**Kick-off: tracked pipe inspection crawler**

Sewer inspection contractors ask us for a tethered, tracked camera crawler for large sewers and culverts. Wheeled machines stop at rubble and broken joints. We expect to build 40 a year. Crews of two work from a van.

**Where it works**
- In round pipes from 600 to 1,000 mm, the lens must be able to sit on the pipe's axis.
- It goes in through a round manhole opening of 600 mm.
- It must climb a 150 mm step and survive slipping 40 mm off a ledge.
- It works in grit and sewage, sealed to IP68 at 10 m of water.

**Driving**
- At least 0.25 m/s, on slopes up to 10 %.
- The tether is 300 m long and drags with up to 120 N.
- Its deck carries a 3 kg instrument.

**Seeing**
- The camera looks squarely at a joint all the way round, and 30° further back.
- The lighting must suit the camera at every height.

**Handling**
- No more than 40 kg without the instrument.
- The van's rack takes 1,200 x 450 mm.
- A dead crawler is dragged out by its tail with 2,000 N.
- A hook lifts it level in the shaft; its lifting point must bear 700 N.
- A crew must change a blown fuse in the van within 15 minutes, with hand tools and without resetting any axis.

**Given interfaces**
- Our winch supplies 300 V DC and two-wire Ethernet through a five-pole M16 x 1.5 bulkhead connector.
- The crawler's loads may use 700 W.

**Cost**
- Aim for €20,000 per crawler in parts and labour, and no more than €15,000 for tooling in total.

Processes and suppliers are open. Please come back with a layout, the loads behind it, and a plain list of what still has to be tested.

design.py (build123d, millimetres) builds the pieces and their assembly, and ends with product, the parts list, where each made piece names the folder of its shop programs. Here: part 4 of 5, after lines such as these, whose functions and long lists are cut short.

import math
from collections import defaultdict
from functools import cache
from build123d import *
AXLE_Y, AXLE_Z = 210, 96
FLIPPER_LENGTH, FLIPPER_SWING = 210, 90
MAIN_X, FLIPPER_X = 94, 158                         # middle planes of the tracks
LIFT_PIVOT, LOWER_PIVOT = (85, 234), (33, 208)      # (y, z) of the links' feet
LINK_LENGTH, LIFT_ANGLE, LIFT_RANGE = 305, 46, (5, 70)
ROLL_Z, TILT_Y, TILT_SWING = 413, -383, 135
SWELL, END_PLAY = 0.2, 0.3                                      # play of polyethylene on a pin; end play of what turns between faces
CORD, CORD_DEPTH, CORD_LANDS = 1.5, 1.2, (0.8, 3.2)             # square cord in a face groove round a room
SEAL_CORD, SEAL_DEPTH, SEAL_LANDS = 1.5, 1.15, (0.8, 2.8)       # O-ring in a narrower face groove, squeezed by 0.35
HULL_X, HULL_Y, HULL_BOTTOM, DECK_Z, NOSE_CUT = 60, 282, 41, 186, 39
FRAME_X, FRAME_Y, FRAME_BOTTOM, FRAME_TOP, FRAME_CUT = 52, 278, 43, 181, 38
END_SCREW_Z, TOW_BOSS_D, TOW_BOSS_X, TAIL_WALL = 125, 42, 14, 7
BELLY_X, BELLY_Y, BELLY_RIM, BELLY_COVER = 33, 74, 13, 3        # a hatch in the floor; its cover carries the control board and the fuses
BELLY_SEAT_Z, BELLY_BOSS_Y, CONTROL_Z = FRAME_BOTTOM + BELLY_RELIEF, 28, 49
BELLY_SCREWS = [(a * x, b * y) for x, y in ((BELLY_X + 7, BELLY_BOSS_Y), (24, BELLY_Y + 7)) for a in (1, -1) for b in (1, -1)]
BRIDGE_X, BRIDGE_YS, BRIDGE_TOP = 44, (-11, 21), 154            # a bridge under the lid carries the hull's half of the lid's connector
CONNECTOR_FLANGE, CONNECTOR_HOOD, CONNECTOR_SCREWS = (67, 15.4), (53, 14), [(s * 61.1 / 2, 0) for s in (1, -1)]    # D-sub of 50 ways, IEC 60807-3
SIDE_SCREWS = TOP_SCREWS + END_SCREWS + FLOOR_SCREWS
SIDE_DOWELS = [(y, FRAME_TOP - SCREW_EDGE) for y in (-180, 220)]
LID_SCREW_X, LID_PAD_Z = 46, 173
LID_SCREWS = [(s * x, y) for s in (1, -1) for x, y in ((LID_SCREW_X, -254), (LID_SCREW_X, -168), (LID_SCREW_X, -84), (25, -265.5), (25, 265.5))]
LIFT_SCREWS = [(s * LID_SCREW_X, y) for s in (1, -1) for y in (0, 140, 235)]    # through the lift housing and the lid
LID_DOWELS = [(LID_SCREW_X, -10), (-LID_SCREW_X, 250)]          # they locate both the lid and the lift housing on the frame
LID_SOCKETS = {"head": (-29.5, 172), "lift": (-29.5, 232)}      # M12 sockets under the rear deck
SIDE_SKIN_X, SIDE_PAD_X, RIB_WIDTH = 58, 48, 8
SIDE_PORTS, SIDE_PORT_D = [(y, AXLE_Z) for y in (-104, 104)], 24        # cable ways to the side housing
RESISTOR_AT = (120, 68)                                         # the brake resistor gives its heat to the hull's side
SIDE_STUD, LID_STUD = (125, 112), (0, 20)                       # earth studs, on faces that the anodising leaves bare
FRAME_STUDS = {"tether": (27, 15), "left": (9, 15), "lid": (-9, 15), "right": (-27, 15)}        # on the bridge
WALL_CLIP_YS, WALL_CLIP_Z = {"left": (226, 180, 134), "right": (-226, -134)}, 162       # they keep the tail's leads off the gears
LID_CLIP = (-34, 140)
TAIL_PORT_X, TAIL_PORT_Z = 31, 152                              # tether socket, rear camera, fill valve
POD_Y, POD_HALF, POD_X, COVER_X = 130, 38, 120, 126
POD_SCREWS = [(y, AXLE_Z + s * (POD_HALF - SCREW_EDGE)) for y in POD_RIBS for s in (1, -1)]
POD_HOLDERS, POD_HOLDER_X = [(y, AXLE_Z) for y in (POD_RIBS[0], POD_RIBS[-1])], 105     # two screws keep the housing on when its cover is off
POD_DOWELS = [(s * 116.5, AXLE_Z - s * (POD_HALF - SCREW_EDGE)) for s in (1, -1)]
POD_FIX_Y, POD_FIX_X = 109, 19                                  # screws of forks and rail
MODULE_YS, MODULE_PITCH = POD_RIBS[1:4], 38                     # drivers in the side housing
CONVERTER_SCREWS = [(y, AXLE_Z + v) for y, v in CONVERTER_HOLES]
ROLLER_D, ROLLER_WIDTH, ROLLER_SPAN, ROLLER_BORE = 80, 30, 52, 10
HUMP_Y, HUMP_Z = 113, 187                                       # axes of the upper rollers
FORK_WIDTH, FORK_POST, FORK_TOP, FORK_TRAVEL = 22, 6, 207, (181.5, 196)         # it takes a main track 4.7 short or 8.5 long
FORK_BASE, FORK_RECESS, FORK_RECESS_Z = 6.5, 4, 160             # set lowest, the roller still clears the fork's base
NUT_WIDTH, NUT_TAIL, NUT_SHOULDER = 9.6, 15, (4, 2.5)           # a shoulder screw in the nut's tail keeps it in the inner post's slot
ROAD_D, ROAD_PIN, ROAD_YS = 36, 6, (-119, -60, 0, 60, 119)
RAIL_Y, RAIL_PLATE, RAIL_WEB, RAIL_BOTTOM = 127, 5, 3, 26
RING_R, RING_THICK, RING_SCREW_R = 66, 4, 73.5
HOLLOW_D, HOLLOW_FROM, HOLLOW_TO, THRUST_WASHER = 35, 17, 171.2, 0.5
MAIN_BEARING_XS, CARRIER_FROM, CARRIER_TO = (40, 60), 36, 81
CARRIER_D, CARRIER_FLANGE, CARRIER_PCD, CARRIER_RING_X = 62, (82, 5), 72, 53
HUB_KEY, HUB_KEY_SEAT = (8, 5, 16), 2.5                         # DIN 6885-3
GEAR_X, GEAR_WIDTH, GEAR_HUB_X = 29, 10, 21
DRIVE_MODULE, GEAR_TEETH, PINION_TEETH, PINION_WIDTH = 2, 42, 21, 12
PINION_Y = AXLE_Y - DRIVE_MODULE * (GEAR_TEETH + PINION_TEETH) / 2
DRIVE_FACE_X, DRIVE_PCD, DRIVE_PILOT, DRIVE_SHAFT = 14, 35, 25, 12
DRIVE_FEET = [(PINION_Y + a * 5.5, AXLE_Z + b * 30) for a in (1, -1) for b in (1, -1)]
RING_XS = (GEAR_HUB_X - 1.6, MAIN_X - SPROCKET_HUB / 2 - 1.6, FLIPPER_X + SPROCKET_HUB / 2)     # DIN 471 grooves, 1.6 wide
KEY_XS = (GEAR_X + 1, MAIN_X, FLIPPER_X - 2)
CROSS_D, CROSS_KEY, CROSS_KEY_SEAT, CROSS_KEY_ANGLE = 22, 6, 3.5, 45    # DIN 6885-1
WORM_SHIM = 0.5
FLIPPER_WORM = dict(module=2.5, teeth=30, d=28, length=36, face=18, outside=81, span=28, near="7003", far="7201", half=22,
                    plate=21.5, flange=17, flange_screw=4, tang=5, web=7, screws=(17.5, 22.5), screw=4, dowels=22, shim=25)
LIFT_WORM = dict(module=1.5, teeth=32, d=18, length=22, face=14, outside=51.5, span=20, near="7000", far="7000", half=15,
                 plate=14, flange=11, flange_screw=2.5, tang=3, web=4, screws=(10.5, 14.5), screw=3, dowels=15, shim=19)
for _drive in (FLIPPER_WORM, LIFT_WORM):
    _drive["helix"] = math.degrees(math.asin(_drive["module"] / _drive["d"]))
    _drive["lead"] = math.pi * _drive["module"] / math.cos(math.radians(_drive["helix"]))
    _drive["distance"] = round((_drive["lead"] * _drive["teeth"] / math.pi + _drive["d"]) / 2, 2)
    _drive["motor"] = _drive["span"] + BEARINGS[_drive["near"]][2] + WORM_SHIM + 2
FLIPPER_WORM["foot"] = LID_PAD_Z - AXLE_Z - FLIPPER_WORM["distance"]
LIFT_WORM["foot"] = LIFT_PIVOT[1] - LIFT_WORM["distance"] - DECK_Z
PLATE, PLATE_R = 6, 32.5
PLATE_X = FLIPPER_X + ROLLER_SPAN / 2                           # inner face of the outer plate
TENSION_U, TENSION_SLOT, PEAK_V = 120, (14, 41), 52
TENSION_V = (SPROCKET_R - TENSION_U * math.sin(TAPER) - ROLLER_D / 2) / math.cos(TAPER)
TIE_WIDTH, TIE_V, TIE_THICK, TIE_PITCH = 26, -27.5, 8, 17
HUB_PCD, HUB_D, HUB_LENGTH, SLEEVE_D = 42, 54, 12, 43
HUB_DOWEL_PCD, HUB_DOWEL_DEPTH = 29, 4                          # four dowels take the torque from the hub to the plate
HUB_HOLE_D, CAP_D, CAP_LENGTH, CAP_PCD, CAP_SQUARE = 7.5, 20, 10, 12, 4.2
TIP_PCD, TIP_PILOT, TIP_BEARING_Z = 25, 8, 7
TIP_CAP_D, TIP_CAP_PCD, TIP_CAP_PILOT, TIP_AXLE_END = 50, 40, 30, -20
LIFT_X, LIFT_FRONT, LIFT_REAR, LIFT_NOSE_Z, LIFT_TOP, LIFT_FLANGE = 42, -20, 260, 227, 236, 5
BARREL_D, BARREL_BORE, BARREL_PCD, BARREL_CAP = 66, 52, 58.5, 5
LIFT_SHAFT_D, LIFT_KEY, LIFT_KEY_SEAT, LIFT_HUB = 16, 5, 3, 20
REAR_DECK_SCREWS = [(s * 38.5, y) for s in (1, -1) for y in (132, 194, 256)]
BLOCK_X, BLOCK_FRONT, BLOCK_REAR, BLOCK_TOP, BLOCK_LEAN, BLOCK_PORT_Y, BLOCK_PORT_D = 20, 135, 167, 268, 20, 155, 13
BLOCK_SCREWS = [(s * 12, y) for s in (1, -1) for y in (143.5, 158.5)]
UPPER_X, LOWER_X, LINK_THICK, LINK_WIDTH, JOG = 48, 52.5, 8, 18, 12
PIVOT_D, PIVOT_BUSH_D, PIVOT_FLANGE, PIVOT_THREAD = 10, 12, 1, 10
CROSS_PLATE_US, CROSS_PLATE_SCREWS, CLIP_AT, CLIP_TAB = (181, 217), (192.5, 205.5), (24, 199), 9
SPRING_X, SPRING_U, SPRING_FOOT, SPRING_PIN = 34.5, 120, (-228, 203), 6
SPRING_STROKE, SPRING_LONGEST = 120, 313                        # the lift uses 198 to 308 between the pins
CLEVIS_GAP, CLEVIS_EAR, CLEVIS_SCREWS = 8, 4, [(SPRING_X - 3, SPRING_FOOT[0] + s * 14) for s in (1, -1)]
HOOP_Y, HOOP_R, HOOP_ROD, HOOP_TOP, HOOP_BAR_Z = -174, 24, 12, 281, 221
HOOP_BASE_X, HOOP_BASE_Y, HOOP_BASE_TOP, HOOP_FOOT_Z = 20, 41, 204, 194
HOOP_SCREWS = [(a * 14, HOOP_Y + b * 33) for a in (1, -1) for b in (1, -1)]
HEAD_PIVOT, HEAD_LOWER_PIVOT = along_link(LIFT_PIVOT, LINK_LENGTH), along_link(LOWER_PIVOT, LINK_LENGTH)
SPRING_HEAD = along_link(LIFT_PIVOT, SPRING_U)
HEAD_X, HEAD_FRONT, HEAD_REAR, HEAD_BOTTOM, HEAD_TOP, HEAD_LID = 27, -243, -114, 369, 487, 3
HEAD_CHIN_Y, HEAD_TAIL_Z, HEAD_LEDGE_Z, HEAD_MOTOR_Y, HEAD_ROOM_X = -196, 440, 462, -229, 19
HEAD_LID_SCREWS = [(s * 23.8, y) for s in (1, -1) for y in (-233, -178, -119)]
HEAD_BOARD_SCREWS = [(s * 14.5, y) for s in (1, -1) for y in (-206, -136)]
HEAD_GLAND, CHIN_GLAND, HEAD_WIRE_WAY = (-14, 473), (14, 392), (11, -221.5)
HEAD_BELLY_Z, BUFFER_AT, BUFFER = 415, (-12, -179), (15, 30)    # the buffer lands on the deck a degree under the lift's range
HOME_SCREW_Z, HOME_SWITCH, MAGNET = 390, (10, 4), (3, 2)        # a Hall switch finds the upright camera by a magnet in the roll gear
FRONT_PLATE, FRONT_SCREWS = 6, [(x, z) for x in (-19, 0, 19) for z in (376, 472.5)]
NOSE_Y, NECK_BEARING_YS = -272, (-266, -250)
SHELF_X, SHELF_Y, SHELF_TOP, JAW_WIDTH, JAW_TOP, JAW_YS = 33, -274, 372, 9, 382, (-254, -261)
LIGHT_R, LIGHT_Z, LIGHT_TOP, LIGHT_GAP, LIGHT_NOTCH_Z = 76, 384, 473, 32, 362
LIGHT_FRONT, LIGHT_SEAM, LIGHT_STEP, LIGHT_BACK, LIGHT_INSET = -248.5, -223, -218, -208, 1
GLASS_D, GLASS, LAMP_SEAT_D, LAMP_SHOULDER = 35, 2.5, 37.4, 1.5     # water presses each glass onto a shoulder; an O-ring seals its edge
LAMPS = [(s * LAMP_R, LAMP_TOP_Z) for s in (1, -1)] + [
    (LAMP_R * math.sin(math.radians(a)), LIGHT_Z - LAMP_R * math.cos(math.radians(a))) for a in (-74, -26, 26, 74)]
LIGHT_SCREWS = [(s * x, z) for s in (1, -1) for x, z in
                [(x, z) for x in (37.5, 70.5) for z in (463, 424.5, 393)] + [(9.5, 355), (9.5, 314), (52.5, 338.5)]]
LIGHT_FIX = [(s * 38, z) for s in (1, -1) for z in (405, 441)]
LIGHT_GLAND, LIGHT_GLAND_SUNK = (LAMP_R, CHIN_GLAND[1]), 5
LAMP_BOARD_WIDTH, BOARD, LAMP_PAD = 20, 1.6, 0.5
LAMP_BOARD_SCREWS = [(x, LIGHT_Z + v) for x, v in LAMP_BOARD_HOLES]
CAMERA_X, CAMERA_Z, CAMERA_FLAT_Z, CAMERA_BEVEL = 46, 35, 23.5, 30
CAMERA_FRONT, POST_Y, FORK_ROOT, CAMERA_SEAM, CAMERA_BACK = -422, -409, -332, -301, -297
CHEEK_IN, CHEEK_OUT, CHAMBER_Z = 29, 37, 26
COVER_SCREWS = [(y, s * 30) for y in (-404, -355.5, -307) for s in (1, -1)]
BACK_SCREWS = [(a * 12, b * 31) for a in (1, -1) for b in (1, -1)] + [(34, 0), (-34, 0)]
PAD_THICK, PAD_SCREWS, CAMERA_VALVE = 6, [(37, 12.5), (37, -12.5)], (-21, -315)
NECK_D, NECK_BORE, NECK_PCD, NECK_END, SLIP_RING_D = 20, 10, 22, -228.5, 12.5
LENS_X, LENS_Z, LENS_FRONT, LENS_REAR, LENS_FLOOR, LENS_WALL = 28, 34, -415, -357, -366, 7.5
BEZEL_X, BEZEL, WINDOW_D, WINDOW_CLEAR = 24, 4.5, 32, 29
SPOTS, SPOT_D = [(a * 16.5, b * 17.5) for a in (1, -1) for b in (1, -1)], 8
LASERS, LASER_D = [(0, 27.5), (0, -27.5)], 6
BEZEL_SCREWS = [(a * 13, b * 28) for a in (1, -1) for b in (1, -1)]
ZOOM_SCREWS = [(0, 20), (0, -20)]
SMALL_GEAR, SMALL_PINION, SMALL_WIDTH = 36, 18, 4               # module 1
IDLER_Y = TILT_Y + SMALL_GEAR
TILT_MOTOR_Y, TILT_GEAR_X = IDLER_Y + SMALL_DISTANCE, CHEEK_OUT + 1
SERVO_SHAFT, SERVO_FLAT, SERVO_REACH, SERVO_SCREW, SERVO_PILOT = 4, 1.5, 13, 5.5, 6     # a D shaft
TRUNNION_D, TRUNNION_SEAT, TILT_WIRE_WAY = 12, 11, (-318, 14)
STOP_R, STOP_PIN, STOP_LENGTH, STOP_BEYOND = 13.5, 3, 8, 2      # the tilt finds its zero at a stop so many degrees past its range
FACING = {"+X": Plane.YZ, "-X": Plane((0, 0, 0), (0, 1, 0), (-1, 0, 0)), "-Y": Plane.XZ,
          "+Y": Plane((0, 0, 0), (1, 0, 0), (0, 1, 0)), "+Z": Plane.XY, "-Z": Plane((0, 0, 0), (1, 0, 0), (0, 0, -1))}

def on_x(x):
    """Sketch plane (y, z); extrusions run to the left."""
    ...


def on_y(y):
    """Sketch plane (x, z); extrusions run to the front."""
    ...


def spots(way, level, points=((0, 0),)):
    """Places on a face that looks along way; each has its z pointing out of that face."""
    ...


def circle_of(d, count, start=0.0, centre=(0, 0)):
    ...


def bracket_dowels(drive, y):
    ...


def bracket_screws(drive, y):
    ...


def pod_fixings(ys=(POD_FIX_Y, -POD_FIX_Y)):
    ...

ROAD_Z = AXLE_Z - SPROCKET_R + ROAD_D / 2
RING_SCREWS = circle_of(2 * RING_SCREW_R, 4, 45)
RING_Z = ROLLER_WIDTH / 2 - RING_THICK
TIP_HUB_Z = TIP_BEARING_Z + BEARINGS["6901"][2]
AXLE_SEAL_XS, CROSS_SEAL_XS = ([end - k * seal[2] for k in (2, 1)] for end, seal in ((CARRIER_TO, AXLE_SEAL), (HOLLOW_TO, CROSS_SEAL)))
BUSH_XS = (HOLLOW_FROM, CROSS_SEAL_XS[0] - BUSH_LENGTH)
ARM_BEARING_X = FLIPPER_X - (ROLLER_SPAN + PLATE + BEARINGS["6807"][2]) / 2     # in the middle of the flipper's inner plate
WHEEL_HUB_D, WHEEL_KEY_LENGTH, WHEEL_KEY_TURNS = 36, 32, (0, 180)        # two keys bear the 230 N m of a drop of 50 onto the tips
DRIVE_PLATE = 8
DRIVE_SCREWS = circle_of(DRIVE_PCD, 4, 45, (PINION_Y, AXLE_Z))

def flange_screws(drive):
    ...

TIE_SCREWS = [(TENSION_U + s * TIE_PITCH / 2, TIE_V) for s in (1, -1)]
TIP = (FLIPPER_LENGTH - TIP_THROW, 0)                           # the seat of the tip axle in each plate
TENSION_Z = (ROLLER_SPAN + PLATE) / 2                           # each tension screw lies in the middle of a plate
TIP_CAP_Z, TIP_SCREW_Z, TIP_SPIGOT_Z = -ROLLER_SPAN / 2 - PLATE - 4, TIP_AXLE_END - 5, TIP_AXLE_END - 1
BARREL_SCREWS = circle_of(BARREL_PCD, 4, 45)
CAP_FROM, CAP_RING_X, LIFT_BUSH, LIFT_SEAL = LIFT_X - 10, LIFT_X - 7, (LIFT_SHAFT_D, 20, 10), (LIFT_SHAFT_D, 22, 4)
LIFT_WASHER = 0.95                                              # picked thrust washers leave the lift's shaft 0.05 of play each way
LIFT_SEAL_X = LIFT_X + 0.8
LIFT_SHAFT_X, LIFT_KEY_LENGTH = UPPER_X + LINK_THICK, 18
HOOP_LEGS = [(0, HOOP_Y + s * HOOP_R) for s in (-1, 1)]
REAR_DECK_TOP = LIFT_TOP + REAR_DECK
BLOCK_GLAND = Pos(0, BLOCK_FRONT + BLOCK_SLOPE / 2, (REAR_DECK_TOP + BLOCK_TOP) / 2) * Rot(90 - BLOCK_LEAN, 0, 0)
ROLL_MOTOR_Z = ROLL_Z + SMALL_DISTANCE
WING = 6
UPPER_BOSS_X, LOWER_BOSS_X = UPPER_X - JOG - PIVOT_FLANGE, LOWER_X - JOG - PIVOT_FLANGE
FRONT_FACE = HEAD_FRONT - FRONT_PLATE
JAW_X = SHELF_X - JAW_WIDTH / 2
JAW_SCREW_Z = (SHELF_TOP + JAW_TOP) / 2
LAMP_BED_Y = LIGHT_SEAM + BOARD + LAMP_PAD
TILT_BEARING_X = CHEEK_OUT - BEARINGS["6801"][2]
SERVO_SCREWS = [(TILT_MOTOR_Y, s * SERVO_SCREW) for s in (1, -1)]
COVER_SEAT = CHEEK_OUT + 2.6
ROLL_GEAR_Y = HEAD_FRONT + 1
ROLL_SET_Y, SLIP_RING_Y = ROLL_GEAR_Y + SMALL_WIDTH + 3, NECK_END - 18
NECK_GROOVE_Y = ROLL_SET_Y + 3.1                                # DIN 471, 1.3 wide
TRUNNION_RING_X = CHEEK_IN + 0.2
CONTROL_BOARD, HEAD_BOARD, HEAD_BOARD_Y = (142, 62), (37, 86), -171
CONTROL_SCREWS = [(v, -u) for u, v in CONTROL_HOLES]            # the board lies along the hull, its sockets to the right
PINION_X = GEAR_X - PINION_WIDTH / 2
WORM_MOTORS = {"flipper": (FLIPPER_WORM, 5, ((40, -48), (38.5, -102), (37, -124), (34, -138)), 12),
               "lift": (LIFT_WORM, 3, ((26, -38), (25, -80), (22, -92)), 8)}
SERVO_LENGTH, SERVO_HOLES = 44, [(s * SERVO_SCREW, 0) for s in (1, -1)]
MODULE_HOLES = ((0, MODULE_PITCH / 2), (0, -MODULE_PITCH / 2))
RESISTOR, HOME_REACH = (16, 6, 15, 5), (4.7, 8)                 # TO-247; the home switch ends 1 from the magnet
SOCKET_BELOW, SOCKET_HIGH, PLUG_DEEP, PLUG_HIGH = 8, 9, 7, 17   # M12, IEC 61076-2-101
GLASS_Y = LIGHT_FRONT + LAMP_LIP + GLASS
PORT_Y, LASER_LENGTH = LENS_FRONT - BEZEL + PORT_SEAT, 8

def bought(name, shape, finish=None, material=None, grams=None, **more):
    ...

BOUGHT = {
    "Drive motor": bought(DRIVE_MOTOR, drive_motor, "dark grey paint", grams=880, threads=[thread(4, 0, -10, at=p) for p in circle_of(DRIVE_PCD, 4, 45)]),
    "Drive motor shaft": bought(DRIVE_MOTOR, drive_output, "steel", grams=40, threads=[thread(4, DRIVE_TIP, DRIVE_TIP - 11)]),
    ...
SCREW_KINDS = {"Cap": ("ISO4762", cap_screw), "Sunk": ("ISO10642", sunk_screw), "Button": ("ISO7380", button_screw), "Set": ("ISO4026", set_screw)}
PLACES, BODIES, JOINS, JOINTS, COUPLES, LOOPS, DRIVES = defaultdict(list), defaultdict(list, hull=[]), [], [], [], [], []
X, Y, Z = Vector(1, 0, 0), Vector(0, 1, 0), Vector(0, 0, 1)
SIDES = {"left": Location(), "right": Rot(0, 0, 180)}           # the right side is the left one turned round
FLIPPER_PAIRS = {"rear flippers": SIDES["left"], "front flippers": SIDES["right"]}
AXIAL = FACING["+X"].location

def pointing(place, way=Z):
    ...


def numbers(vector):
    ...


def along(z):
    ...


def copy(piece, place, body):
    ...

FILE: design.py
def put(steps, names, way=None, travel=60, **more):
    move = {"from": numbers(way), "travel": travel} if way and steps else {}
    steps.append({"put": names, **move, **more})


def fit(steps, piece, places, body="hull", way=None, travel=60, join=None, **more):
    """Copies of a piece, put in one step; unless a way is given they come down their own z."""
    places = places if isinstance(places, list) else [places]
    names = [copy(piece, place, body) for place in places]
    put(steps, names, None if more else way or pointing(places[0]), travel, **more)
    JOINS.extend([name, *join] for name in names if join)
    return names[0]


def fit_group(steps, name, group, way=None, travel=60, **more):
    steps.append({"group": name, "steps": group})
    put(steps, ["@" + name], way, travel, **more)


def fasten(steps, kind, size, length, places, body="hull", frame=Location(), past=12):
    piece, (standard, shape) = f"{kind} screw M{size}x{length}", SCREW_KINDS[kind]
    BOUGHT[piece] = bought(f"{standard} M{size}x{length}", lambda: shape(size, length), "stainless steel")
    return fit(steps, piece, [frame * place for place in places], body, travel=length + past)


def fit_bearing(steps, name, place, inner, outer, way, travel=60):
    put(steps, [copy(f"Bearing {name} inner", place, inner), copy(f"Bearing {name} outer", place, outer)], way, travel)


def hinge(name, on, place, way=Z, **more):
    JOINTS.append({"name": name, "type": "hinge", "on": on, "moves": name, "at": numbers(place.position), "axis": numbers(pointing(place, way)), **more})


def hub_body(side, end):
    """end: 1 is the axle that the side's motor turns, -1 the one that its track turns."""
    return f"{side} drive" if end > 0 else f"{side} idler"


def axle_place(side, end):
    return SIDES[side] * Pos(0, end * AXLE_Y, AXLE_Z) * AXIAL


def hub_key(steps, axle, z, body):
    fit(steps, "Hub key", axle * Pos(HOLLOW_D / 2 - HUB_KEY_SEAT, 0, z - HUB_KEY[2] / 2), body, pointing(axle, X), 30)


def axle_cartridge(side, end):
    axle, body = axle_place(side, end), hub_body(side, end)
    out, shaft, steps = pointing(axle), [], []
    hollow = fit(shaft, "Hollow shaft", axle, body)
    for z, way in zip(BUSH_XS, (-out, out)):
        fit(shaft, "Cross shaft bush", axle * along(z), body, way, join=(hollow, "press"))
    for z, way in zip(MAIN_BEARING_XS, (-out, out)):
        fit_bearing(shaft, "6907", axle * along(z), body, "hull", way, 130)
    fit(shaft, "Axle wear sleeve", axle * along(AXLE_SEAL_XS[0] - 1), body, travel=120, join=(hollow, "press"))
    if end > 0:
        hub_key(shaft, axle, KEY_XS[0], body)
    carrier = fit(steps, "Seal carrier", axle)
    fit_group(steps, f"{body} shaft", shaft, -out, 160)
    fit(steps, "Carrier circlip", axle * along(MAIN_BEARING_XS[0] - 2.05), way=-out)
    for z in AXLE_SEAL_XS:      # the outer seal's lip faces the dirt
        fit(steps, "Axle lip seal", axle * along(z), travel=120, join=(carrier, "press"))
    fit(steps, "Carrier seal", axle * along(CARRIER_RING_X + 1.3), way=-out)
    return steps


def track_drive(steps, side):
    frame, axle, body, pinion_body = SIDES[side], axle_place(side, 1), hub_body(side, 1), f"{side} pinion"
    out, unit = pointing(axle), []
    gear = fit(steps, "Drive gear", axle, body, -out)
    fit(steps, "Axle circlip", axle * along(RING_XS[0] + 0.05), body, -out, 30)
    face = frame * Pos(0, PINION_Y, AXLE_Z) * AXIAL
    shaft = face * Rot(0, 0, 180)
    fit(unit, "Motor bracket", frame)
    motor = [copy("Drive motor", face * along(DRIVE_FACE_X), "hull"), copy("Drive motor shaft", shaft * along(DRIVE_FACE_X), pinion_body)]
    put(unit, motor, -out)
    fasten(unit, "Sunk", 4, 16, spots("+X", DRIVE_FACE_X + DRIVE_PLATE, DRIVE_SCREWS), frame=frame)
    pinion = fit(unit, "Drive pinion", shaft * along(PINION_X), pinion_body)
    fit(unit, "Pinion washer", shaft * along(PINION_X + PINION_WIDTH), pinion_body)
    fasten(unit, "Cap", 4, 10, [along(PINION_X + PINION_WIDTH + 1.5)], pinion_body, shaft)
    fit_group(steps, f"{side} drive unit", unit, -out, 100)
    fasten(steps, "Cap", 4, 40, spots("-X", DRIVE_FACE_X, DRIVE_FEET), frame=frame)
    for name, place in ((body, axle * along(MAIN_X)), (hub_body(side, -1), axle_place(side, -1) * along(MAIN_X)), (pinion_body, face * along(GEAR_X))):
        hinge(name, "hull", Location(place.position), X)
    COUPLES.append({"follows": pinion_body, "drive": body, "ratio": -GEAR_TEETH / PINION_TEETH, "between": [pinion, gear]})
    DRIVES.append({"joint": body, "by": motor, "rated": 15, "peak": 30, "speed": 200})


HULL_SIDES = {"left": "Hull side", "right": "Right hull side"}


def earth_lugs(steps, places, length):
    fit(steps, "Earth lug", places, travel=15)
    fasten(steps, "Cap", 3, length, [place * along(1.5) for place in places])


def cable_clips(steps, places, length, body="hull"):
    fit(steps, "Cable clip", places, body, travel=15)
    fasten(steps, "Cap", 3, length, [place * Pos(-CLIP_TAB, 0, 1.2) for place in places], body)


def wall_clips(steps, side):
    cable_clips(steps, [SIDES[side] * place * Rot(0, 0, -90) for place in spots("-X", FRAME_X, [(y, WALL_CLIP_Z) for y in WALL_CLIP_YS[side]])], 6)


def hull_side(side):
    frame, steps = SIDES[side], []
    wall = fit(steps, HULL_SIDES[side], frame)
    fit(steps, "Side grommet", [frame * p for p in spots("+X", HULL_X, SIDE_PORTS)], join=(wall, "snap"))
    earth_lugs(steps, [frame * p for p in spots("-X", SIDE_PAD_X, [SIDE_STUD])], 8)
    if side == "left":
        fit(steps, "Converter", spots("-X", SIDE_PAD_X, [(0, AXLE_Z)]))         # on thermal paste
        fasten(steps, "Cap", 3, 8, spots("-X", SIDE_PAD_X - 3, CONVERTER_SCREWS))
    else:
        fit(steps, "Brake resistor", frame * spots("-X", SIDE_PAD_X, [RESISTOR_AT])[0] * Rot(0, 0, 180))       # on thermal paste
        fasten(steps, "Cap", 3, 10, spots("-X", SIDE_PAD_X - RESISTOR[3], [RESISTOR_AT]), frame=frame)
        wall_clips(steps, side)
    for end in (1, -1):
        axle = axle_place(side, end)
        fit_group(steps, f"{hub_body(side, end)} cartridge", axle_cartridge(side, end), pointing(axle), 80)
        fasten(steps, "Cap", 4, 12, spots("+Z", HULL_X + CARRIER_FLANGE[1], circle_of(CARRIER_PCD, 6)), frame=axle)
    track_drive(steps, side)
    return steps


def cross_axis(pair):
    return FLIPPER_PAIRS[pair] * Pos(0, AXLE_Y, AXLE_Z) * AXIAL * Rot(0, 0, CROSS_KEY_ANGLE)


def pair_on(axle):
    return "rear flippers" if axle.position.Y > 0 else "front flippers"


def first_copy(piece, body):
    return next(name for name in BODIES[body] if name.startswith(f"{piece}-"))


def cross_seals(steps, side, end):
    axle, body = axle_place(side, end), hub_body(side, end)
    fit(steps, "Cross wear sleeve", axle * along(CROSS_SEAL_XS[0] + 0.1), pair_on(axle), join=(first_copy("Cross shaft", pair_on(axle)), "press"))
    for z in CROSS_SEAL_XS:
        fit(steps, "Cross shaft lip seal", axle * along(z), body, join=(first_copy("Hollow shaft", body), "press"))


def cross_shaft(pair):
    axis, steps = cross_axis(pair), []
    fit(steps, "Cross shaft", axis, pair)
    for seat in (axis * Rot(0, 0, turn) for turn in WHEEL_KEY_TURNS):
        fit(steps, "Wheel key", seat * Pos(CROSS_D / 2 - CROSS_KEY_SEAT, 0, -WHEEL_KEY_LENGTH / 2), pair, pointing(seat, X), 30)
    return steps, fit(steps, "Flipper wheel", axis, pair, travel=220)


def worm_drive(steps, kind, centre, wheel, wheel_turn, joint, ratio, **rating):
    """centre: the wheel's middle, with z towards the worm; wheel_turn: the angle of the wheel's first tooth from y."""
    drive, flange = WORM_MOTORS[kind][:2]
    name, body, group, unit = kind.capitalize(), f"{joint} worm", [], []
    seat = centre * along(drive["distance"])
    axis = seat * Plane((0, 0, 0), -Z, Y).location
    turned_axis = axis * Rot(0, 0, (wheel_turn - 90) * drive["teeth"] % 360)
    down, back = -pointing(seat), -pointing(axis)
    fit(steps, "Dowel", [seat * p for p in spots("-Z", drive["foot"] + 6, bracket_dowels(drive, 0))], join=("Deck lid-1", "press"))
    fit(unit, f"{name} worm bracket", seat)
    screw_name = fit(group, f"{name} worm", turned_axis, body)
    fit_bearing(group, drive["near"], axis * along(2 + WORM_SHIM - drive["motor"]), body, "hull", back, 30)
    fit_bearing(group, drive["far"], axis * along(drive["span"]), body, "hull", -back, 30)
    fit_group(unit, body, group, back, 2 * drive["motor"] + 5)
    fit(unit, f"{name} worm shim", axis * along(2 - drive["motor"]), way=back, travel=15)
    motor = [copy(f"{name} motor", axis * along(-drive["motor"]), "hull"), copy(f"{name} motor shaft", turned_axis * along(-drive["motor"]), body)]
    put(unit, motor, back, 25)
    fasten(unit, "Cap", drive["flange_screw"], {4: 14, 2.5: 10}[drive["flange_screw"]], spots("-Y", -drive["motor"] - flange, flange_screws(drive)), frame=seat, past=135)
    fit_group(steps, f"{joint} drive unit", unit, down)
    fasten(steps, "Cap", drive["screw"], {4: 14, 3: 10}[drive["screw"]], spots("-Z", drive["foot"] - drive["web"], bracket_screws(drive, 0)), frame=seat, past=45)
    hinge(body, "hull", axis)
    COUPLES.append({"follows": body, "drive": joint, "ratio": ratio, "between": [screw_name, wheel]})
    DRIVES.append({"joint": joint, "by": motor, **rating})


CONTROL = along(CONTROL_Z) * Rot(0, 0, -90)


def hull(steps):
    frame = fit(steps, "Hull frame", Location())
    for piece, at in (("Tether socket", (TAIL_PORT_X, TAIL_PORT_Z)), ("Rear camera", (-TAIL_PORT_X, TAIL_PORT_Z)),
                      ("Fill valve", (0, TAIL_PORT_Z)), ("Tow eye", (0, END_SCREW_Z))):
        fit(steps, piece, spots("+Y", FRAME_Y, [at]))
    fit(steps, "Hull connector", along(BRIDGE_TOP))
    fasten(steps, "Cap", 3, 6, spots("+Z", BRIDGE_TOP + 1.2, CONNECTOR_SCREWS))
    wheels = {}
    for side, turn in SIDES.items():
        out = pointing(turn, X)
        fit(steps, "Dowel", [turn * p for p in spots("+X", FRAME_X - 6, SIDE_DOWELS)], join=(frame, "press"))
        fit(steps, "Hull side cord", on_x(out.X * (FRAME_X - CORD_DEPTH / 2)).location, way=out)
        fit_group(steps, f"{side} hull side", hull_side(side), out, 230)
        fasten(steps, "Sunk", 4, 16, spots("+X", HULL_X, SIDE_SCREWS), frame=turn)
        if side == "left":      # through the open right side, the tether's cable is drawn taut and clipped
            wall_clips(steps, side)
            for pair in FLIPPER_PAIRS:
                group, wheels[pair] = cross_shaft(pair)
                fit_group(steps, f"{pair} shaft", group, -out, 390)
    for side in SIDES:
        for end in (1, -1):
            cross_seals(steps, side, end)
    # the hull is wired through its open top; all the lid's leads end in one connector, which mates as the lid comes down its dowels
    earth_lugs(steps, spots("+Z", BRIDGE_TOP, FRAME_STUDS.values()), 6)
    lid = []
    fit(lid, "Deck lid", Location())
    fit(lid, "Lid socket", spots("+Z", DECK_Z, LID_SOCKETS.values()))
    fit(lid, "Lid connector", spots("-Z", LID_PAD_Z))
    fasten(lid, "Cap", 3, 8, spots("-Z", LID_PAD_Z - 3, CONNECTOR_SCREWS))
    earth_lugs(lid, spots("-Z", LID_PAD_Z, [LID_STUD]), 6)
    cable_clips(lid, [spots("-Z", LID_PAD_Z, [LID_CLIP])[0] * Rot(0, 0, 180)], 6)
    for pair, turn in FLIPPER_PAIRS.items():
        centre = turn * Pos(0, AXLE_Y, AXLE_Z)
        hinge(pair, "hull", centre, X, range=[-FLIPPER_SWING, FLIPPER_SWING])
        worm_drive(lid, "flipper", centre, wheels[pair], CROSS_KEY_ANGLE, pair, FLIPPER_WORM["teeth"], rated=60, peak=100, speed=20, brake=True)
    fit(steps, "Lid dowel", spots("+Z", FRAME_TOP - 6, LID_DOWELS), join=(frame, "press"))
    fit(steps, "Lid cord", along(FRAME_TOP - CORD_DEPTH / 2))
    fit_group(steps, "lid", lid, Z, 80)
    fasten(steps, "Sunk", 4, 12, spots("+Z", DECK_Z, LID_SCREWS))
    # the board's leads hang 60 out of the belly hatch: it is plugged, and its fuses are changed, outside the hull
    tray = []
    fit(tray, "Belly cover", Location())
    fit(tray, "Control board", CONTROL)
    fasten(tray, "Cap", 3, 6, spots("+Z", CONTROL_Z + BOARD, CONTROL_SCREWS))
    fit(steps, "Belly cord", along(BELLY_SEAT_Z + CORD_DEPTH / 2), way=-Z, travel=20)
    fit_group(steps, "belly cover", tray, -Z, 35)
    fasten(steps, "Sunk", 4, 8, spots("-Z", BELLY_SEAT_Z - BELLY_COVER, BELLY_SCREWS))

def side_housing(steps, side):
    """It slides into the slack track, whose lower run sags to let the road wheels over its lugs; the upper rollers follow, and tension it."""
    frame, group, rollers, forks = SIDES[side], [], [], []
    out = pointing(frame, X)
    fit(group, "Side housing", frame)
    rail = fit(group, "Roller rail", frame, way=-Z)
    fasten(group, "Cap", 4, 10, spots("-Z", AXLE_Z - POD_HALF - RAIL_WEB, pod_fixings()), frame=frame)
    for k, y in enumerate(ROAD_YS):
        place, body = frame * Pos(MAIN_X, y, ROAD_Z) * AXIAL, f"{side} road wheel {k + 1}"
        rollers.append((body, fit(group, "Road wheel", place, body, -Z)))
        fit(group, "Road wheel pin", place, travel=80, join=(rail, "press"))
        hinge(body, "hull", Location(place.position), X)
    floor = ROLLER_SPAN / 2 + FORK_POST - FORK_RECESS
    for turn in (0, 180):
        seat = frame * Pos(MAIN_X, 0, 0) * Rot(0, 0, turn) * Pos(-MAIN_X, 0, 0)
        forks.append(Location((seat * Pos(MAIN_X, HUMP_Y, HUMP_Z)).position) * frame * AXIAL)
        fit(group, "Roller fork", seat)
        fasten(group, "Sunk", 4, 12, spots("+Z", AXLE_Z + POD_HALF + FORK_BASE, pod_fixings([POD_FIX_Y])), frame=seat)
        fit(group, "Fork nut", forks[-1] * spots("-Z", -floor)[0], travel=15)
        fit(group, "Shoulder screw", forks[-1] * Pos(0, -NUT_TAIL, -floor), travel=12)
    for x, way in ((HULL_X + CORD_DEPTH / 2, -out), (POD_X - CORD_DEPTH / 2, out)):
        fit(group, "Side housing cord", frame * on_x(x).location, way=way)
    fit_group(steps, f"{side} side housing", group, out, 140)
    fasten(steps, "Cap", 3, 50, spots("+X", POD_HOLDER_X, POD_HOLDERS), frame=frame, past=POD_X - POD_HOLDER_X)
    for k, place in enumerate(forks):
        body, pair = f"{side} upper roller {k + 1}", []
        fit(pair, "Roller axle", place)
        rollers.append((body, fit(pair, "Roller", place, body)))
        fit_group(steps, body, pair, path=[[0, math.copysign(65, -place.position.Y), 0], [0, 0, -12.7], numbers(100 * out)])
        # one screw, turned from outside, clamps both posts to the axle; its captive nut slides in the inner post's recess
        fasten(steps, "Button", 5, 60, spots("+Z", floor), frame=place)
        hinge(body, "hull", Location(place.position), X)
    fit(steps, "Side cover", frame, way=out)
    fasten(steps, "Cap", 4, 70, spots("+X", COVER_X - 4, POD_SCREWS), frame=frame)
    return rollers


def sprocket(steps, axle, z, body):
    group = []
    name = fit(group, "Sprocket", axle * along(z), body)
    fit(group, "Sprocket ring", axle * along(z + RING_Z), body)
    fasten(group, "Sunk", 3, 10, spots("+Z", z + RING_Z + RING_THICK, RING_SCREWS), body, axle)
    fit_group(steps, name.lower(), group, pointing(axle), 130)
    return name


def loop_track(steps, kind, place, body):
    """On the bench the endless track is laid round its loose wheels; together they slide onto the axles."""
    band = fit(steps, f"{kind} band", place, body, in_place="wound")
    return fit(steps, f"{kind} track", place, body, join=(band, "overmould"), in_place="wound")


def main_track(steps, side):
    frame, group, wheels = SIDES[side], [], []
    for y, piece in zip(MODULE_YS, ("Tether modem" if side == "left" else "Motor driver", "Motor driver", "Motor driver")):
        place = frame * spots("+X", HULL_X, [(y, AXLE_Z)])[0]
        fit(steps, piece, place)
        fasten(steps, "Cap", 3, 8, spots("+Z", 3, MODULE_HOLES), frame=place)
    fit(steps, "Dowel", [frame * p for p in spots("+X", HULL_X - 6, POD_DOWELS)], join=(f"{HULL_SIDES[side]}-1", "press"))
    for end in (1, -1):
        axle, body = axle_place(side, end), hub_body(side, end)
        fit(steps, "Axle circlip", axle * along(RING_XS[1] + 0.05), body, travel=120)
        hub_key(steps, axle, KEY_XS[1], body)
        wheels.append((body, sprocket(group, axle, MAIN_X, body)))
    belt = loop_track(group, "Main", frame * Pos(MAIN_X, 0, AXLE_Z) * AXIAL, "hull")
    fit_group(steps, f"{side} main track", group, pointing(frame, X), 130)
    for end in (1, -1):
        fit(steps, "Hub sleeve", axle_place(side, end), hub_body(side, end), travel=100)
    (drive, driver), rollers = wheels[0], side_housing(steps, side)
    COUPLES.extend({"follows": body, "drive": drive, "between": [name, driver], "belt": belt} for body, name in wheels[1:] + rollers)


def tension_screw(steps, middle, at, body):
    """It draws the roller's axle up its slot, and a nylon patch on its thread keeps it set; a spanner reaches it from the side, under the track's edge."""
    fit(steps, "Tension screw", middle * spots("+Y", PEAK_V, [at])[0], body, travel=52)


def flipper(steps, side, end):
    axle, hub = axle_place(side, end), hub_body(side, end)
    pair = pair_on(axle)
    out, label, hand = pointing(axle), f"{side} {pair[:-1]}", "" if end > 0 else " mirrored"
    middle = axle * along(FLIPPER_X)
    tip, seat = (middle * Pos(end * u, 0) * Rot(0, 0, 90 - 90 * end) for u in (FLIPPER_LENGTH, TIP[0]))
    roller_at = middle * Pos(end * TENSION_U, TENSION_V)
    inside, outside = -ROLLER_SPAN / 2 - PLATE, ROLLER_SPAN / 2 + PLATE
    ties = [(end * u, v) for u, v in TIE_SCREWS]
    inner, running, wheel, outer = [], [], [], []
    fit(inner, "Inner plate" + hand, middle * along(inside), pair)
    fit_bearing(inner, "6807", axle * along(ARM_BEARING_X), hub, pair, -out)
    fit(inner, "Plate tie", middle * Pos(end * TENSION_U, TIE_V), pair)
    fasten(inner, "Sunk", 3, 12, spots("-Z", inside, ties), pair, middle)
    fit(inner, "Tension axle", roller_at, pair)
    tension_screw(inner, middle, (end * TENSION_U, -TENSION_Z), pair)
    fit_group(steps, f"{label} frame", inner, out, 100)
    fit(steps, "Hub spacer", axle, hub, travel=80)
    hub_key(steps, axle, KEY_XS[2], hub)
    tip_wheel = fit(wheel, "Tip wheel", tip, f"{label} tip")
    for z, way in ((TIP_BEARING_Z, out), (-TIP_HUB_Z, -out)):
        fit_bearing(wheel, "6901", tip * along(z), pair, f"{label} tip", way)
    driver = sprocket(running, axle, FLIPPER_X, hub)
    fit_group(running, f"{label} tip", wheel, out)
    roller = fit(running, "Roller", roller_at, f"{label} roller", travel=80)
    belt = loop_track(running, "Flipper", middle * Rot(0, 0, 90 - 90 * end), pair)
    fit_group(steps, f"{label} track", running, out, 100)
    # cap and axle go in with their throw toward the sprocket and the track slack; unless the track is a short one, they are then turned half round
    fit(steps, "Tip cap", seat, pair, -out, 40)
    fit(steps, "Tip axle", tip, pair)
    fasten(steps, "Cap", 5, 12, spots("-Z", TIP_SCREW_Z), pair, tip)
    fasten(steps, "Sunk", 3, 10, spots("-Z", TIP_CAP_Z, circle_of(TIP_CAP_PCD, 6)), pair, seat)
    fit(steps, "Axle circlip", axle * along(RING_XS[2] + 0.05), hub, travel=40)
    fit(steps, "Thrust washer", axle * along(HOLLOW_TO + END_PLAY / 2), pair, travel=40)
    shaft = cross_axis(pair)
    boss = fit(outer, "Flipper hub", shaft * along(PLATE_X - HUB_LENGTH if pointing(shaft).dot(out) > 0 else -PLATE_X), pair)
    dowels = spots("+Z", ROLLER_SPAN / 2 - HUB_LENGTH, circle_of(HUB_DOWEL_PCD, 4, CROSS_KEY_ANGLE))      # captive between the plate and the washer
    fit(outer, "Hub dowel", [middle * place for place in dowels], pair, join=(boss, "press"))
    fit(outer, "Outer plate" + hand, middle * along(ROLLER_SPAN / 2), pair)
    fasten(outer, "Cap", 4, 12, spots("+Z", outside - 4, circle_of(HUB_PCD, 6)), pair, middle)
    fit(outer, "Tension slider", roller_at, pair, travel=20)
    tension_screw(outer, middle, (end * TENSION_U, TENSION_Z), pair)
    fit_group(steps, f"{label} outer plate", outer, out)
    fasten(steps, "Sunk", 3, 12, spots("+Z", outside, ties + circle_of(TIP_PCD, 4, 0, (end * TIP[0], 0))), pair, middle)
    fit(steps, "Pivot cap", middle * along(outside), pair)
    fasten(steps, "Cap", 3, 20, spots("+Z", outside + CAP_LENGTH - 3, circle_of(CAP_PCD, 4)), pair, middle)
    for body, name, place in ((f"{label} tip", tip_wheel, tip), (f"{label} roller", roller, roller_at)):
        hinge(body, pair, Location(place.position), X)
        COUPLES.append({"follows": body, "drive": hub, "between": [name, driver], "belt": belt})


LINK_WAY = Vector(0, -math.cos(math.radians(LIFT_ANGLE)), math.sin(math.radians(LIFT_ANGLE)))
LIFT_SIDES = (("left", 1), ("right", -1))


def link_place(foot, x, s):
    """x up the link, z outward."""
    return Plane((s * x, *foot), LINK_WAY, s * X).location


def lift(steps):
    axis, group, shaft, deck = link_place(LIFT_PIVOT, 0, 1), [], [], []
    hinge("lift", "hull", axis, -Z, range=[v - LIFT_ANGLE for v in LIFT_RANGE])
    fit(shaft, "Lift shaft", axis, "lift")
    fit(shaft, "Lift wheel key", axis * Pos(LIFT_SHAFT_D / 2 - LIFT_KEY_SEAT, 0, -LIFT_KEY_LENGTH / 2), "lift", LINK_WAY, 30)
    wheel = fit(shaft, "Lift wheel", axis, "lift", travel=80)
    worm_drive(steps, "lift", Pos(0, *LIFT_PIVOT) * Rot(180, 0, 0), wheel, -LIFT_ANGLE, "lift", -LIFT_WORM["teeth"], rated=20, peak=35, speed=8)
    for _, s in LIFT_SIDES:
        fit(shaft, "Lift circlip", link_place(LIFT_PIVOT, LIFT_HUB / 2 + 0.03, s), "lift")
    fit(group, "Lift housing", Location())
    fit_group(group, "lift shaft", shaft, X, 120)
    for side, s in LIFT_SIDES:
        place, cap = SIDES[side] * Pos(0, s * LIFT_PIVOT[0], LIFT_PIVOT[1]) * AXIAL, []
        name = fit(cap, "Barrel cap", place)
        fit(cap, "Lift shaft bush", place * along(CAP_FROM), way=-s * X, join=(name, "press"))
        fit(cap, "Lift lip seal", place * along(LIFT_SEAL_X), join=(name, "press"))
        fit(cap, "Barrel seal", place * along(CAP_RING_X + 1.3), way=-s * X)
        fit_group(group, f"{side} barrel cap", cap, s * X)
        fasten(group, "Sunk", 2.5, 10, spots("+Z", LIFT_X + BARREL_CAP, BARREL_SCREWS), frame=place)
    fit(group, "Lift base cord", along(DECK_Z + CORD_DEPTH / 2), way=-Z)
    fit_group(steps, "lift housing", group, Z, 80)
    fasten(steps, "Cap", 4, 16, spots("+Z", DECK_Z + LIFT_FLANGE, LIFT_SCREWS))
    plate = fit(deck, "Rear deck", Location())
    fit(deck, "Deck grommet", spots("-Z", LIFT_TOP, [(0, BLOCK_PORT_Y)]), join=(plate, "snap"))
    fit(deck, "Cable block cord", along(REAR_DECK_TOP - CORD_DEPTH / 2))
    fit(deck, "Cable block", Location())
    fasten(deck, "Cap", 3, 10, spots("-Z", LIFT_TOP, BLOCK_SCREWS))
    fit(deck, "Cable gland", BLOCK_GLAND)
    fit(steps, "Lid plug", spots("+Z", DECK_Z + SOCKET_HIGH, LID_SOCKETS.values()))
    fit(steps, "Rear deck cord", along(LIFT_TOP - CORD_DEPTH / 2))
    fit_group(steps, "rear deck", deck, Vector(0, 0.6, 0.8), 80)
    fasten(steps, "Sunk", 3, 10, spots("+Z", REAR_DECK_TOP, REAR_DECK_SCREWS))
    for side, s in LIFT_SIDES:
        place, link = link_place(LIFT_PIVOT, UPPER_X, s), []
        fit(steps, "Lift thrust washer", place * along(-LIFT_WASHER), "lift", travel=20)      # the pair centres the wheel on its worm
        fit(steps, "Link key", place * Pos(LIFT_SHAFT_D / 2 - LIFT_KEY_SEAT, 0, 0), "lift")
        name = fit(link, "Upper link", place, "lift")
        fit(link, "Pivot bush", place * Pos(LINK_LENGTH, 0, -JOG), "lift", -s * X, join=(name, "press"))
        fit_group(steps, f"{side} upper link", link, s * X, 150)
        fit(steps, "Link washer", place * along(LINK_THICK), "lift")
        fasten(steps, "Button", 5, 10, [along(LINK_THICK + 1.5)], "lift", place)


def gas_spring(steps, side, s):
    foot, head = Vector(s * SPRING_X, *SPRING_FOOT), Vector(s * SPRING_X, *SPRING_HEAD)
    way = (head - foot).normalized()
    tube, rod, unit = f"{side} spring cylinder", f"{side} spring rod", []
    fit(steps, "Clevis", Pos(0, SPRING_FOOT[0]) * SIDES[side] * Pos(0, -SPRING_FOOT[0]))
    fasten(steps, "Sunk", 4, 10, spots("+Z", DECK_Z + 3, [(s * x, y) for x, y in CLEVIS_SCREWS]))
    top = Plane(head, X, way).location
    put(unit, [copy("Gas spring cylinder", Plane(foot, X, way).location, tube), copy("Gas spring rod", top, rod), copy("Gas spring eye", top, rod)])
    stud, pin = Plane(head, LINK_WAY, s * X).location, Plane(foot, -Z, -s * X).location
    fit(unit, "Spring stud", stud, "lift")
    fit(unit, "E-clip", stud * along(-CLEVIS_GAP / 2 - 0.725), "lift", LINK_WAY, 20)
    fit_group(steps, f"{side} gas spring", unit, path=[[0, 0, 30], [0, -320, 0]])
    fasten(steps, "Sunk", 4, 12, [Pos(SPRING_U, 0, LINK_THICK)], "lift", link_place(LIFT_PIVOT, UPPER_X, s))
    fit(steps, "Clevis pin", pin * Rot(0, 0, 180), travel=25)
    fit(steps, "E-clip", pin * Rot(0, 0, 180) * along(-CLEVIS_GAP / 2 - CLEVIS_EAR - 0.825), way=Z, travel=20)
    hinge(tube, "hull", Location(foot), X)
    out = round(SPRING_LONGEST - (head - foot).length, 1)
    JOINTS.append({"name": rod, "type": "slide", "on": tube, "moves": rod, "at": numbers(head), "axis": numbers(way), "range": [round(out - SPRING_STROKE, 1), out]})
    LOOPS.append({"between": [rod, "lift"], "at": numbers(head), "axis": numbers(X)})


def hoop(steps):
    weldment, group = [], []
    rod = fit(weldment, "Hoop", Location())
    bar = fit(weldment, "Hoop bar", Pos(0, HOOP_Y, HOOP_BAR_Z), way=-Z, join=(rod, "weld"))      # TIG
    fit(weldment, "Stop pin", Pos(0, HOOP_Y, HOOP_BAR_Z), travel=12, join=(bar, "press"))
    fit(group, "Hoop base", Location())
    fit_group(group, "hoop weldment", weldment, Z)
    fasten(group, "Sunk", 6, 16, spots("-Z", DECK_Z, HOOP_LEGS))
    fit_group(steps, "hoop", group, Z)
    fasten(steps, "Cap", 4, 20, spots("+Z", HOOP_BASE_TOP - 5, HOOP_SCREWS))


def fit_seal(steps, piece, mouth, way, body):
    """mouth: the plane of the groove's room; way: out of the groove. The greased ring clings to the groove's inner wall."""
    fit(steps, piece, Pos(-SEAL_DEPTH / 2 * way) * mouth, body, way)


ROLL = Pos(0, 0, ROLL_Z)


def lens_head():
    steps, bezel = [], []
    front = LENS_FRONT - BEZEL
    block = fit(steps, "Lens block", ROLL, "camera tilt")
    fit(steps, "Zoom camera", ROLL, "camera tilt", -Y)
    fasten(steps, "Cap", 2.5, 6, spots("-Y", LENS_FLOOR - 2, ZOOM_SCREWS), "camera tilt", ROLL)
    name = fit(bezel, "Lens bezel", ROLL, "camera tilt")
    for piece, points in (("Camera window", [(0, 0)]), ("Spot lamp", SPOTS), ("Laser", LASERS)):
        fit(bezel, piece, [ROLL * p for p in spots("-Y", PORT_Y, points)], "camera tilt", join=(name, "glue"))
    fit_seal(steps, "Lens seal", ROLL * on_y(LENS_FRONT).location, -Y, "camera tilt")
    fit_group(steps, "lens bezel", bezel, -Y)
    fasten(steps, "Cap", 2.5, 8, spots("-Y", front + 2.5, BEZEL_SCREWS), "camera tilt", ROLL)
    return steps, block


def servo(steps, face, on, body, screws, length, path, turn=0):
    motor = [copy("Camera motor", face * Rot(0, 0, turn), on), copy("Camera motor shaft", face, body)]
    put(steps, motor, path=path)
    fasten(steps, "Sunk", 2.5, length, screws, on)
    hinge(body, on, face)
    return motor


def camera():
    steps, (lens, block) = [], lens_head()
    fork = fit(steps, "Camera fork", ROLL, "camera roll")
    fit(steps, "Cheek grommet", ROLL * spots("-X", -CHEEK_OUT, [TILT_WIRE_WAY])[0], "camera roll", join=(fork, "snap"))
    fit_group(steps, "lens head", lens, -Y, 100)
    for (side, s), piece in zip(LIFT_SIDES, ("Drive trunnion", "Wire trunnion")):
        axis, group = Pos(0, TILT_Y, ROLL_Z) * SIDES[side] * AXIAL, []
        pin = fit(group, piece, axis, "camera tilt", join=(block, "press"))
        fit_bearing(group, "6801", axis * along(TILT_BEARING_X), "camera tilt", "camera roll", -s * X, 30)
        fit(group, "Trunnion seal", axis * along(TRUNNION_RING_X + 1), "camera tilt", -s * X, 30)
        if s > 0:
            gear = fit(group, "Tilt gear", axis * along(TILT_GEAR_X), "camera tilt", join=(pin, "glue"))      # retaining compound
            fit(group, "Stop pin", axis * Pos(-STOP_R, 0, TILT_GEAR_X + SMALL_WIDTH - STOP_LENGTH), "camera tilt", join=(gear, "press"))
        fit_group(steps, f"{side} trunnion", group, s * X)
    hinge("camera tilt", "camera roll", Pos(0, TILT_Y, ROLL_Z), -X, range=[-TILT_SWING, TILT_SWING])
    idler, face = Pos(0, IDLER_Y, ROLL_Z) * AXIAL, Pos(CHEEK_IN, TILT_MOTOR_Y, ROLL_Z) * AXIAL
    motor = servo(steps, face, "camera roll", "tilt pinion", [ROLL * p for p in spots("+X", CHEEK_OUT, SERVO_SCREWS)], 12, [[-13.5, 0, 0], [0, 50, 0]], 90)
    pinion = fit(steps, "Servo pinion", face * along(SERVO_REACH - SMALL_WIDTH), "tilt pinion", join=(motor[1], "glue"))      # retaining compound
    fit(steps, "Dowel", idler * along(CHEEK_OUT - 5.5), "camera roll", join=(fork, "press"))
    wheel = fit(steps, "Idler gear", idler * along(TILT_GEAR_X) * Rot(0, 0, 180 / SMALL_GEAR), "tilt idler")
    hinge("tilt idler", "camera roll", idler * along(TILT_GEAR_X))
    COUPLES.append({"follows": "tilt idler", "drive": "camera tilt", "ratio": 1, "between": [wheel, gear]})
    COUPLES.append({"follows": "tilt pinion", "drive": "tilt idler", "ratio": -SMALL_GEAR / SMALL_PINION, "between": [pinion, wheel]})
    DRIVES.append({"joint": "camera tilt", "by": motor, "rated": 0.5, "peak": 1, "speed": 30})
    for s, frame in ((1, ROLL), (-1, ROLL * Rot(0, 180, 0))):
        cover = []
        fit(cover, "Cheek cover", frame, "camera roll")
        fit_seal(cover, "Cheek seal", frame * on_x(CHEEK_OUT).location, -s * X, "camera roll")
        fit_group(steps, f"cheek cover {(3 - s) // 2}", cover, s * X)
        fasten(steps, "Cap", 2, 6, spots("+X", COVER_SEAT, COVER_SCREWS), "camera roll", frame)
        fit(steps, "Cheek pad", frame, "camera roll", -Y)
        fasten(steps, "Cap", 2.5, 8, spots("-Y", CAMERA_FRONT - PAD_THICK + 3, PAD_SCREWS), "camera roll", frame)
    fit(steps, "Fill valve", ROLL * spots("+Z", CAMERA_Z, [CAMERA_VALVE])[0], "camera roll")
    back, axis = [], ROLL * FACING["+Y"].location
    fit(back, "Camera back", ROLL, "camera roll")
    fit(back, "Neck seal", axis * along(CAMERA_BACK - 0.58), "camera roll")
    neck = fit(back, "Neck", axis, "camera roll")
    fasten(back, "Sunk", 3, 10, spots("-Y", CAMERA_SEAM, circle_of(NECK_PCD, 4, 45)), "camera roll", ROLL)
    slip = [copy("Slip ring rotor", axis * along(SLIP_RING_Y), "camera roll"), copy("Slip ring stator", axis * along(SLIP_RING_Y + 2), "head")]
    put(back, slip, Y)
    JOINS.append([slip[0], neck, "glue"])
    fit_seal(steps, "Back seal", ROLL * on_y(CAMERA_SEAM).location, Y, "camera roll")
    fit_group(steps, "camera back", back, Y)
    fasten(steps, "Sunk", 2.5, 10, spots("+Y", CAMERA_BACK, BACK_SCREWS), "camera roll", ROLL)
    return steps


def light():
    steps, front = [], []
    bezel = fit(front, "Light bezel", Location(), "head")
    for piece, y in (("Lamp glass", GLASS_Y), ("Lamp seal", GLASS_Y - GLASS / 2)):
        fit(front, piece, spots("-Y", y, LAMPS), "head")
    fit(front, "Lamp ring", spots("-Y", GLASS_Y - GLASS, LAMPS), "head", join=(bezel, "press"))
    fit_seal(front, "Light seal", on_y(LIGHT_SEAM).location, Y, "head")
    fit(steps, "Light body", Location(), "head")
    fit(steps, "Lamp pad", spots("-Y", LAMP_BED_Y, [(0, LIGHT_Z)]), "head")
    board = fit(steps, "Lamp board", spots("-Y", LIGHT_SEAM + BOARD, [(0, LIGHT_Z)]), "head")
    fasten(steps, "Cap", 2.5, 6, spots("-Y", LIGHT_SEAM, LAMP_BOARD_SCREWS), "head")
    fit(steps, "Reflector", spots("-Y", LIGHT_SEAM, LAMPS), "head", join=(board, "glue"))
    fit_group(steps, "light front", front, -Y)
    fasten(steps, "Cap", 2.5, 30, spots("-Y", LIGHT_FRONT + 3, LIGHT_SCREWS), "head")
    fit(steps, "Small gland", spots("+Y", LIGHT_BACK - LIGHT_GLAND_SUNK, [LIGHT_GLAND]), "head")
    return steps


def head_bracket():
    steps = []
    fit(steps, "Head bracket", Location(), "head")
    face = spots("-Y", HEAD_MOTOR_Y, [(0, ROLL_MOTOR_Z)])[0]
    screws = spots("-Y", HEAD_MOTOR_Y - 3, [(x, ROLL_MOTOR_Z) for x, _ in SERVO_HOLES])
    motor = servo(steps, face, "head", "roll pinion", screws, 6, [[0, 14, 0], [0, 0, 70]])
    pinion = fit(steps, "Servo pinion", face * along(SERVO_REACH - SMALL_WIDTH), "roll pinion", join=(motor[1], "glue"))
    fit(steps, "Board spacer", spots("+Z", HEAD_LEDGE_Z, HEAD_BOARD_SCREWS), "head")
    fit(steps, "Head board", Pos(0, HEAD_BOARD_Y, HEAD_LEDGE_Z + 3), "head")
    fasten(steps, "Cap", 2.5, 8, spots("+Z", HEAD_LEDGE_Z + 3 + BOARD, HEAD_BOARD_SCREWS), "head")
    fit(steps, "Cable gland", spots("+Y", HEAD_REAR, [HEAD_GLAND]), "head")
    fit(steps, "Elbow gland", spots("+Y", HEAD_CHIN_Y, [CHIN_GLAND]), "head", travel=12)
    fit(steps, "Buffer", spots("-Z", HEAD_BELLY_Z, [BUFFER_AT]), "head")
    switch = spots("-Y", HEAD_MOTOR_Y - 3, [(0, HOME_SCREW_Z)])[0]
    fit(steps, "Home switch", switch, "head")
    fasten(steps, "Cap", 2.5, 8, [along(HOME_SWITCH[1])], "head", switch)
    fit_group(steps, "light", light(), -Y, 80)
    fasten(steps, "Cap", 4, 12, spots("+Y", LIGHT_BACK + WING, LIGHT_FIX), "head")
    front, axis = [], ROLL * FACING["+Y"].location
    plate = fit(front, "Front plate", Location(), "head")
    for y, way in zip(NECK_BEARING_YS, (-Y, Y)):
        fit_bearing(front, "6804", axis * along(y), "camera roll", "head", way)
    fit(front, "Neck lip seal", axis * along(NOSE_Y), "head", -Y, join=(plate, "press"))
    fit(front, "Guard jaw", [Pos(s * JAW_X, 0, 0) for s in (1, -1)], "head", -Y)
    fasten(front, "Cap", 3, 8, spots("-Z", HEAD_BOTTOM, [(s * JAW_X, y) for s in (1, -1) for y in JAW_YS]), "head")
    fasten(front, "Cap", 2.5, 5, spots("-Y", SHELF_Y + 2.5, [(s * JAW_X, JAW_SCREW_Z) for s in (1, -1)]), "head")
    fit_group(front, "camera", camera(), -Y, 80)
    gear = fit(front, "Roll gear", axis * along(ROLL_GEAR_Y), "camera roll")
    fasten(front, "Set", 3, 4, spots("+X", NECK_D / 2 - 0.6 + 4, [(0, ROLL_SET_Y)]), "camera roll", axis)
    fit(front, "Home magnet", axis * spots("+Y", 14 - MAGNET[1] - 0.2, [(0, ROLL_SET_Y)])[0], "camera roll", travel=10, join=(gear, "glue"))
    fit(front, "Neck circlip", axis * along(NECK_GROOVE_Y + 0.05), "camera roll", travel=20)
    fit(steps, "Head front cord", on_y(HEAD_FRONT + CORD_DEPTH / 2).location, "head")
    fit_group(steps, "front plate", front, -Y, 80)
    upper, lower = ([(x, z) for x, z in FRONT_SCREWS if (z > ROLL_Z) == above] for above in (True, False))
    fasten(steps, "Cap", 4, 12, spots("-Y", FRONT_FACE, upper), "head", past=190)
    fasten(steps, "Cap", 4, 12, spots("-Y", FRONT_FACE, lower), "head")
    steps[-1] = {"put": steps[-1]["put"], "path": [[0, SHELF_Y - FRONT_FACE - 13, 0], [0, 0, -90]]}
    # the leads of the light, the slip ring and the home switch are plugged to the board before the lid closes
    fit_seal(steps, "Head seal", along(HEAD_TOP), Z, "head")
    fit(steps, "Head lid", Location(), "head")
    fasten(steps, "Sunk", 2.5, 8, spots("+Z", HEAD_TOP + HEAD_LID, HEAD_LID_SCREWS), "head")
    hinge("camera roll", "head", axis * along(NOSE_Y))
    COUPLES.append({"follows": "roll pinion", "drive": "camera roll", "ratio": SMALL_GEAR / SMALL_PINION, "between": [pinion, gear]})
    DRIVES.append({"joint": "camera roll", "by": motor, "rated": 1, "peak": 1.5, "speed": 30})
    return steps


CROSS_PLATE = Plane((0, *LIFT_PIVOT), X, X.cross(LINK_WAY)).location
CLIP = CROSS_PLATE * Pos(*CLIP_AT, LINK_THICK / 2)


def head(steps):
    group = []
    fit(group, "Cross plate", CROSS_PLATE, "lift")
    cable_clips(group, [CLIP], 8, "lift")
    fit_group(steps, "cross plate", group, -pointing(CROSS_PLATE))
    for _, s in LIFT_SIDES:
        fasten(steps, "Sunk", 3, 14, spots("+Z", LINK_THICK, [(u, 0) for u in CROSS_PLATE_SCREWS]), "lift", link_place(LIFT_PIVOT, UPPER_X, s))
    hinge("head", "lift", Pos(0, *HEAD_PIVOT), X)
    fit_group(steps, "head", head_bracket(), -Y, 150)
    for side, s in LIFT_SIDES:
        body, place, link = f"{side} lower link", link_place(LOWER_PIVOT, LOWER_X, s), []
        ends = [place, place * Pos(LINK_LENGTH, 0, -JOG)]
        fit(steps, "Pivot bolt", link_place(HEAD_PIVOT, UPPER_BOSS_X, s), "head", travel=40)
        name = fit(link, "Lower link", place, body)
        fit(link, "Pivot bush", ends, body, -s * X, join=(name, "press"))
        fit_group(steps, body, link, s * X, 150)
        for end, on in zip(ends, ("hull", "head")):
            fit(steps, "Pivot bolt", end * along(-PIVOT_FLANGE), on, travel=40)
        hinge(body, "hull", Location(place.position), X)
        LOOPS.append({"between": [body, "head"], "at": numbers(ends[1].position), "axis": numbers(X)})


def crawler():
    steps = []
    hull(steps)
    lift(steps)
    hoop(steps)
    for side, s in LIFT_SIDES:
        gas_spring(steps, side, s)
    head(steps)
    for side in SIDES:
        main_track(steps, side)
    for side in SIDES:
        for end in (1, -1):
            flipper(steps, side, end)
    return steps

def parents_first(joints, known=("hull",)):
    ready = [joint for joint in joints if joint["on"] in known]
    return ready and ready + parents_first([joint for joint in joints if joint not in ready], [joint["moves"] for joint in ready])


def folder(piece):
    return piece.lower().replace(" ", "_")


def bought_copies(piece):
    shape = BOUGHT[piece][0]()
    return [place * shape for place in PLACES[piece]]


# ================================================================ cables but for the blue one
def lead(d, *corners, body="hull", last=None, frame=Location(), finish="black rubber"):
    """A cable through corner points, bent at each by a little over three diameters."""
    points, through = [(frame * Pos(*p)).position for p in corners], []
    ways = [(b - a).normalized() for a, b in zip(points, points[1:])]
    stops = [(points[0], ways[0])]
    for point, a, b in zip(points[1:], ways, ways[1:]):
        reach = max(3.3 * d * math.tan(math.radians(a.get_angle(b)) / 2), d)
        stops += [(point - a * reach, a), (point + b * reach, b)]
    for point, way in stops + [(points[-1], ways[-1])]:
        if not through or (point - Vector(through[-1][1])).length > 0.5:
            through.append([body, numbers(point), numbers(way)])
    through[-1][0] = last or body
    return {"d": d, "finish": finish, "through": through}
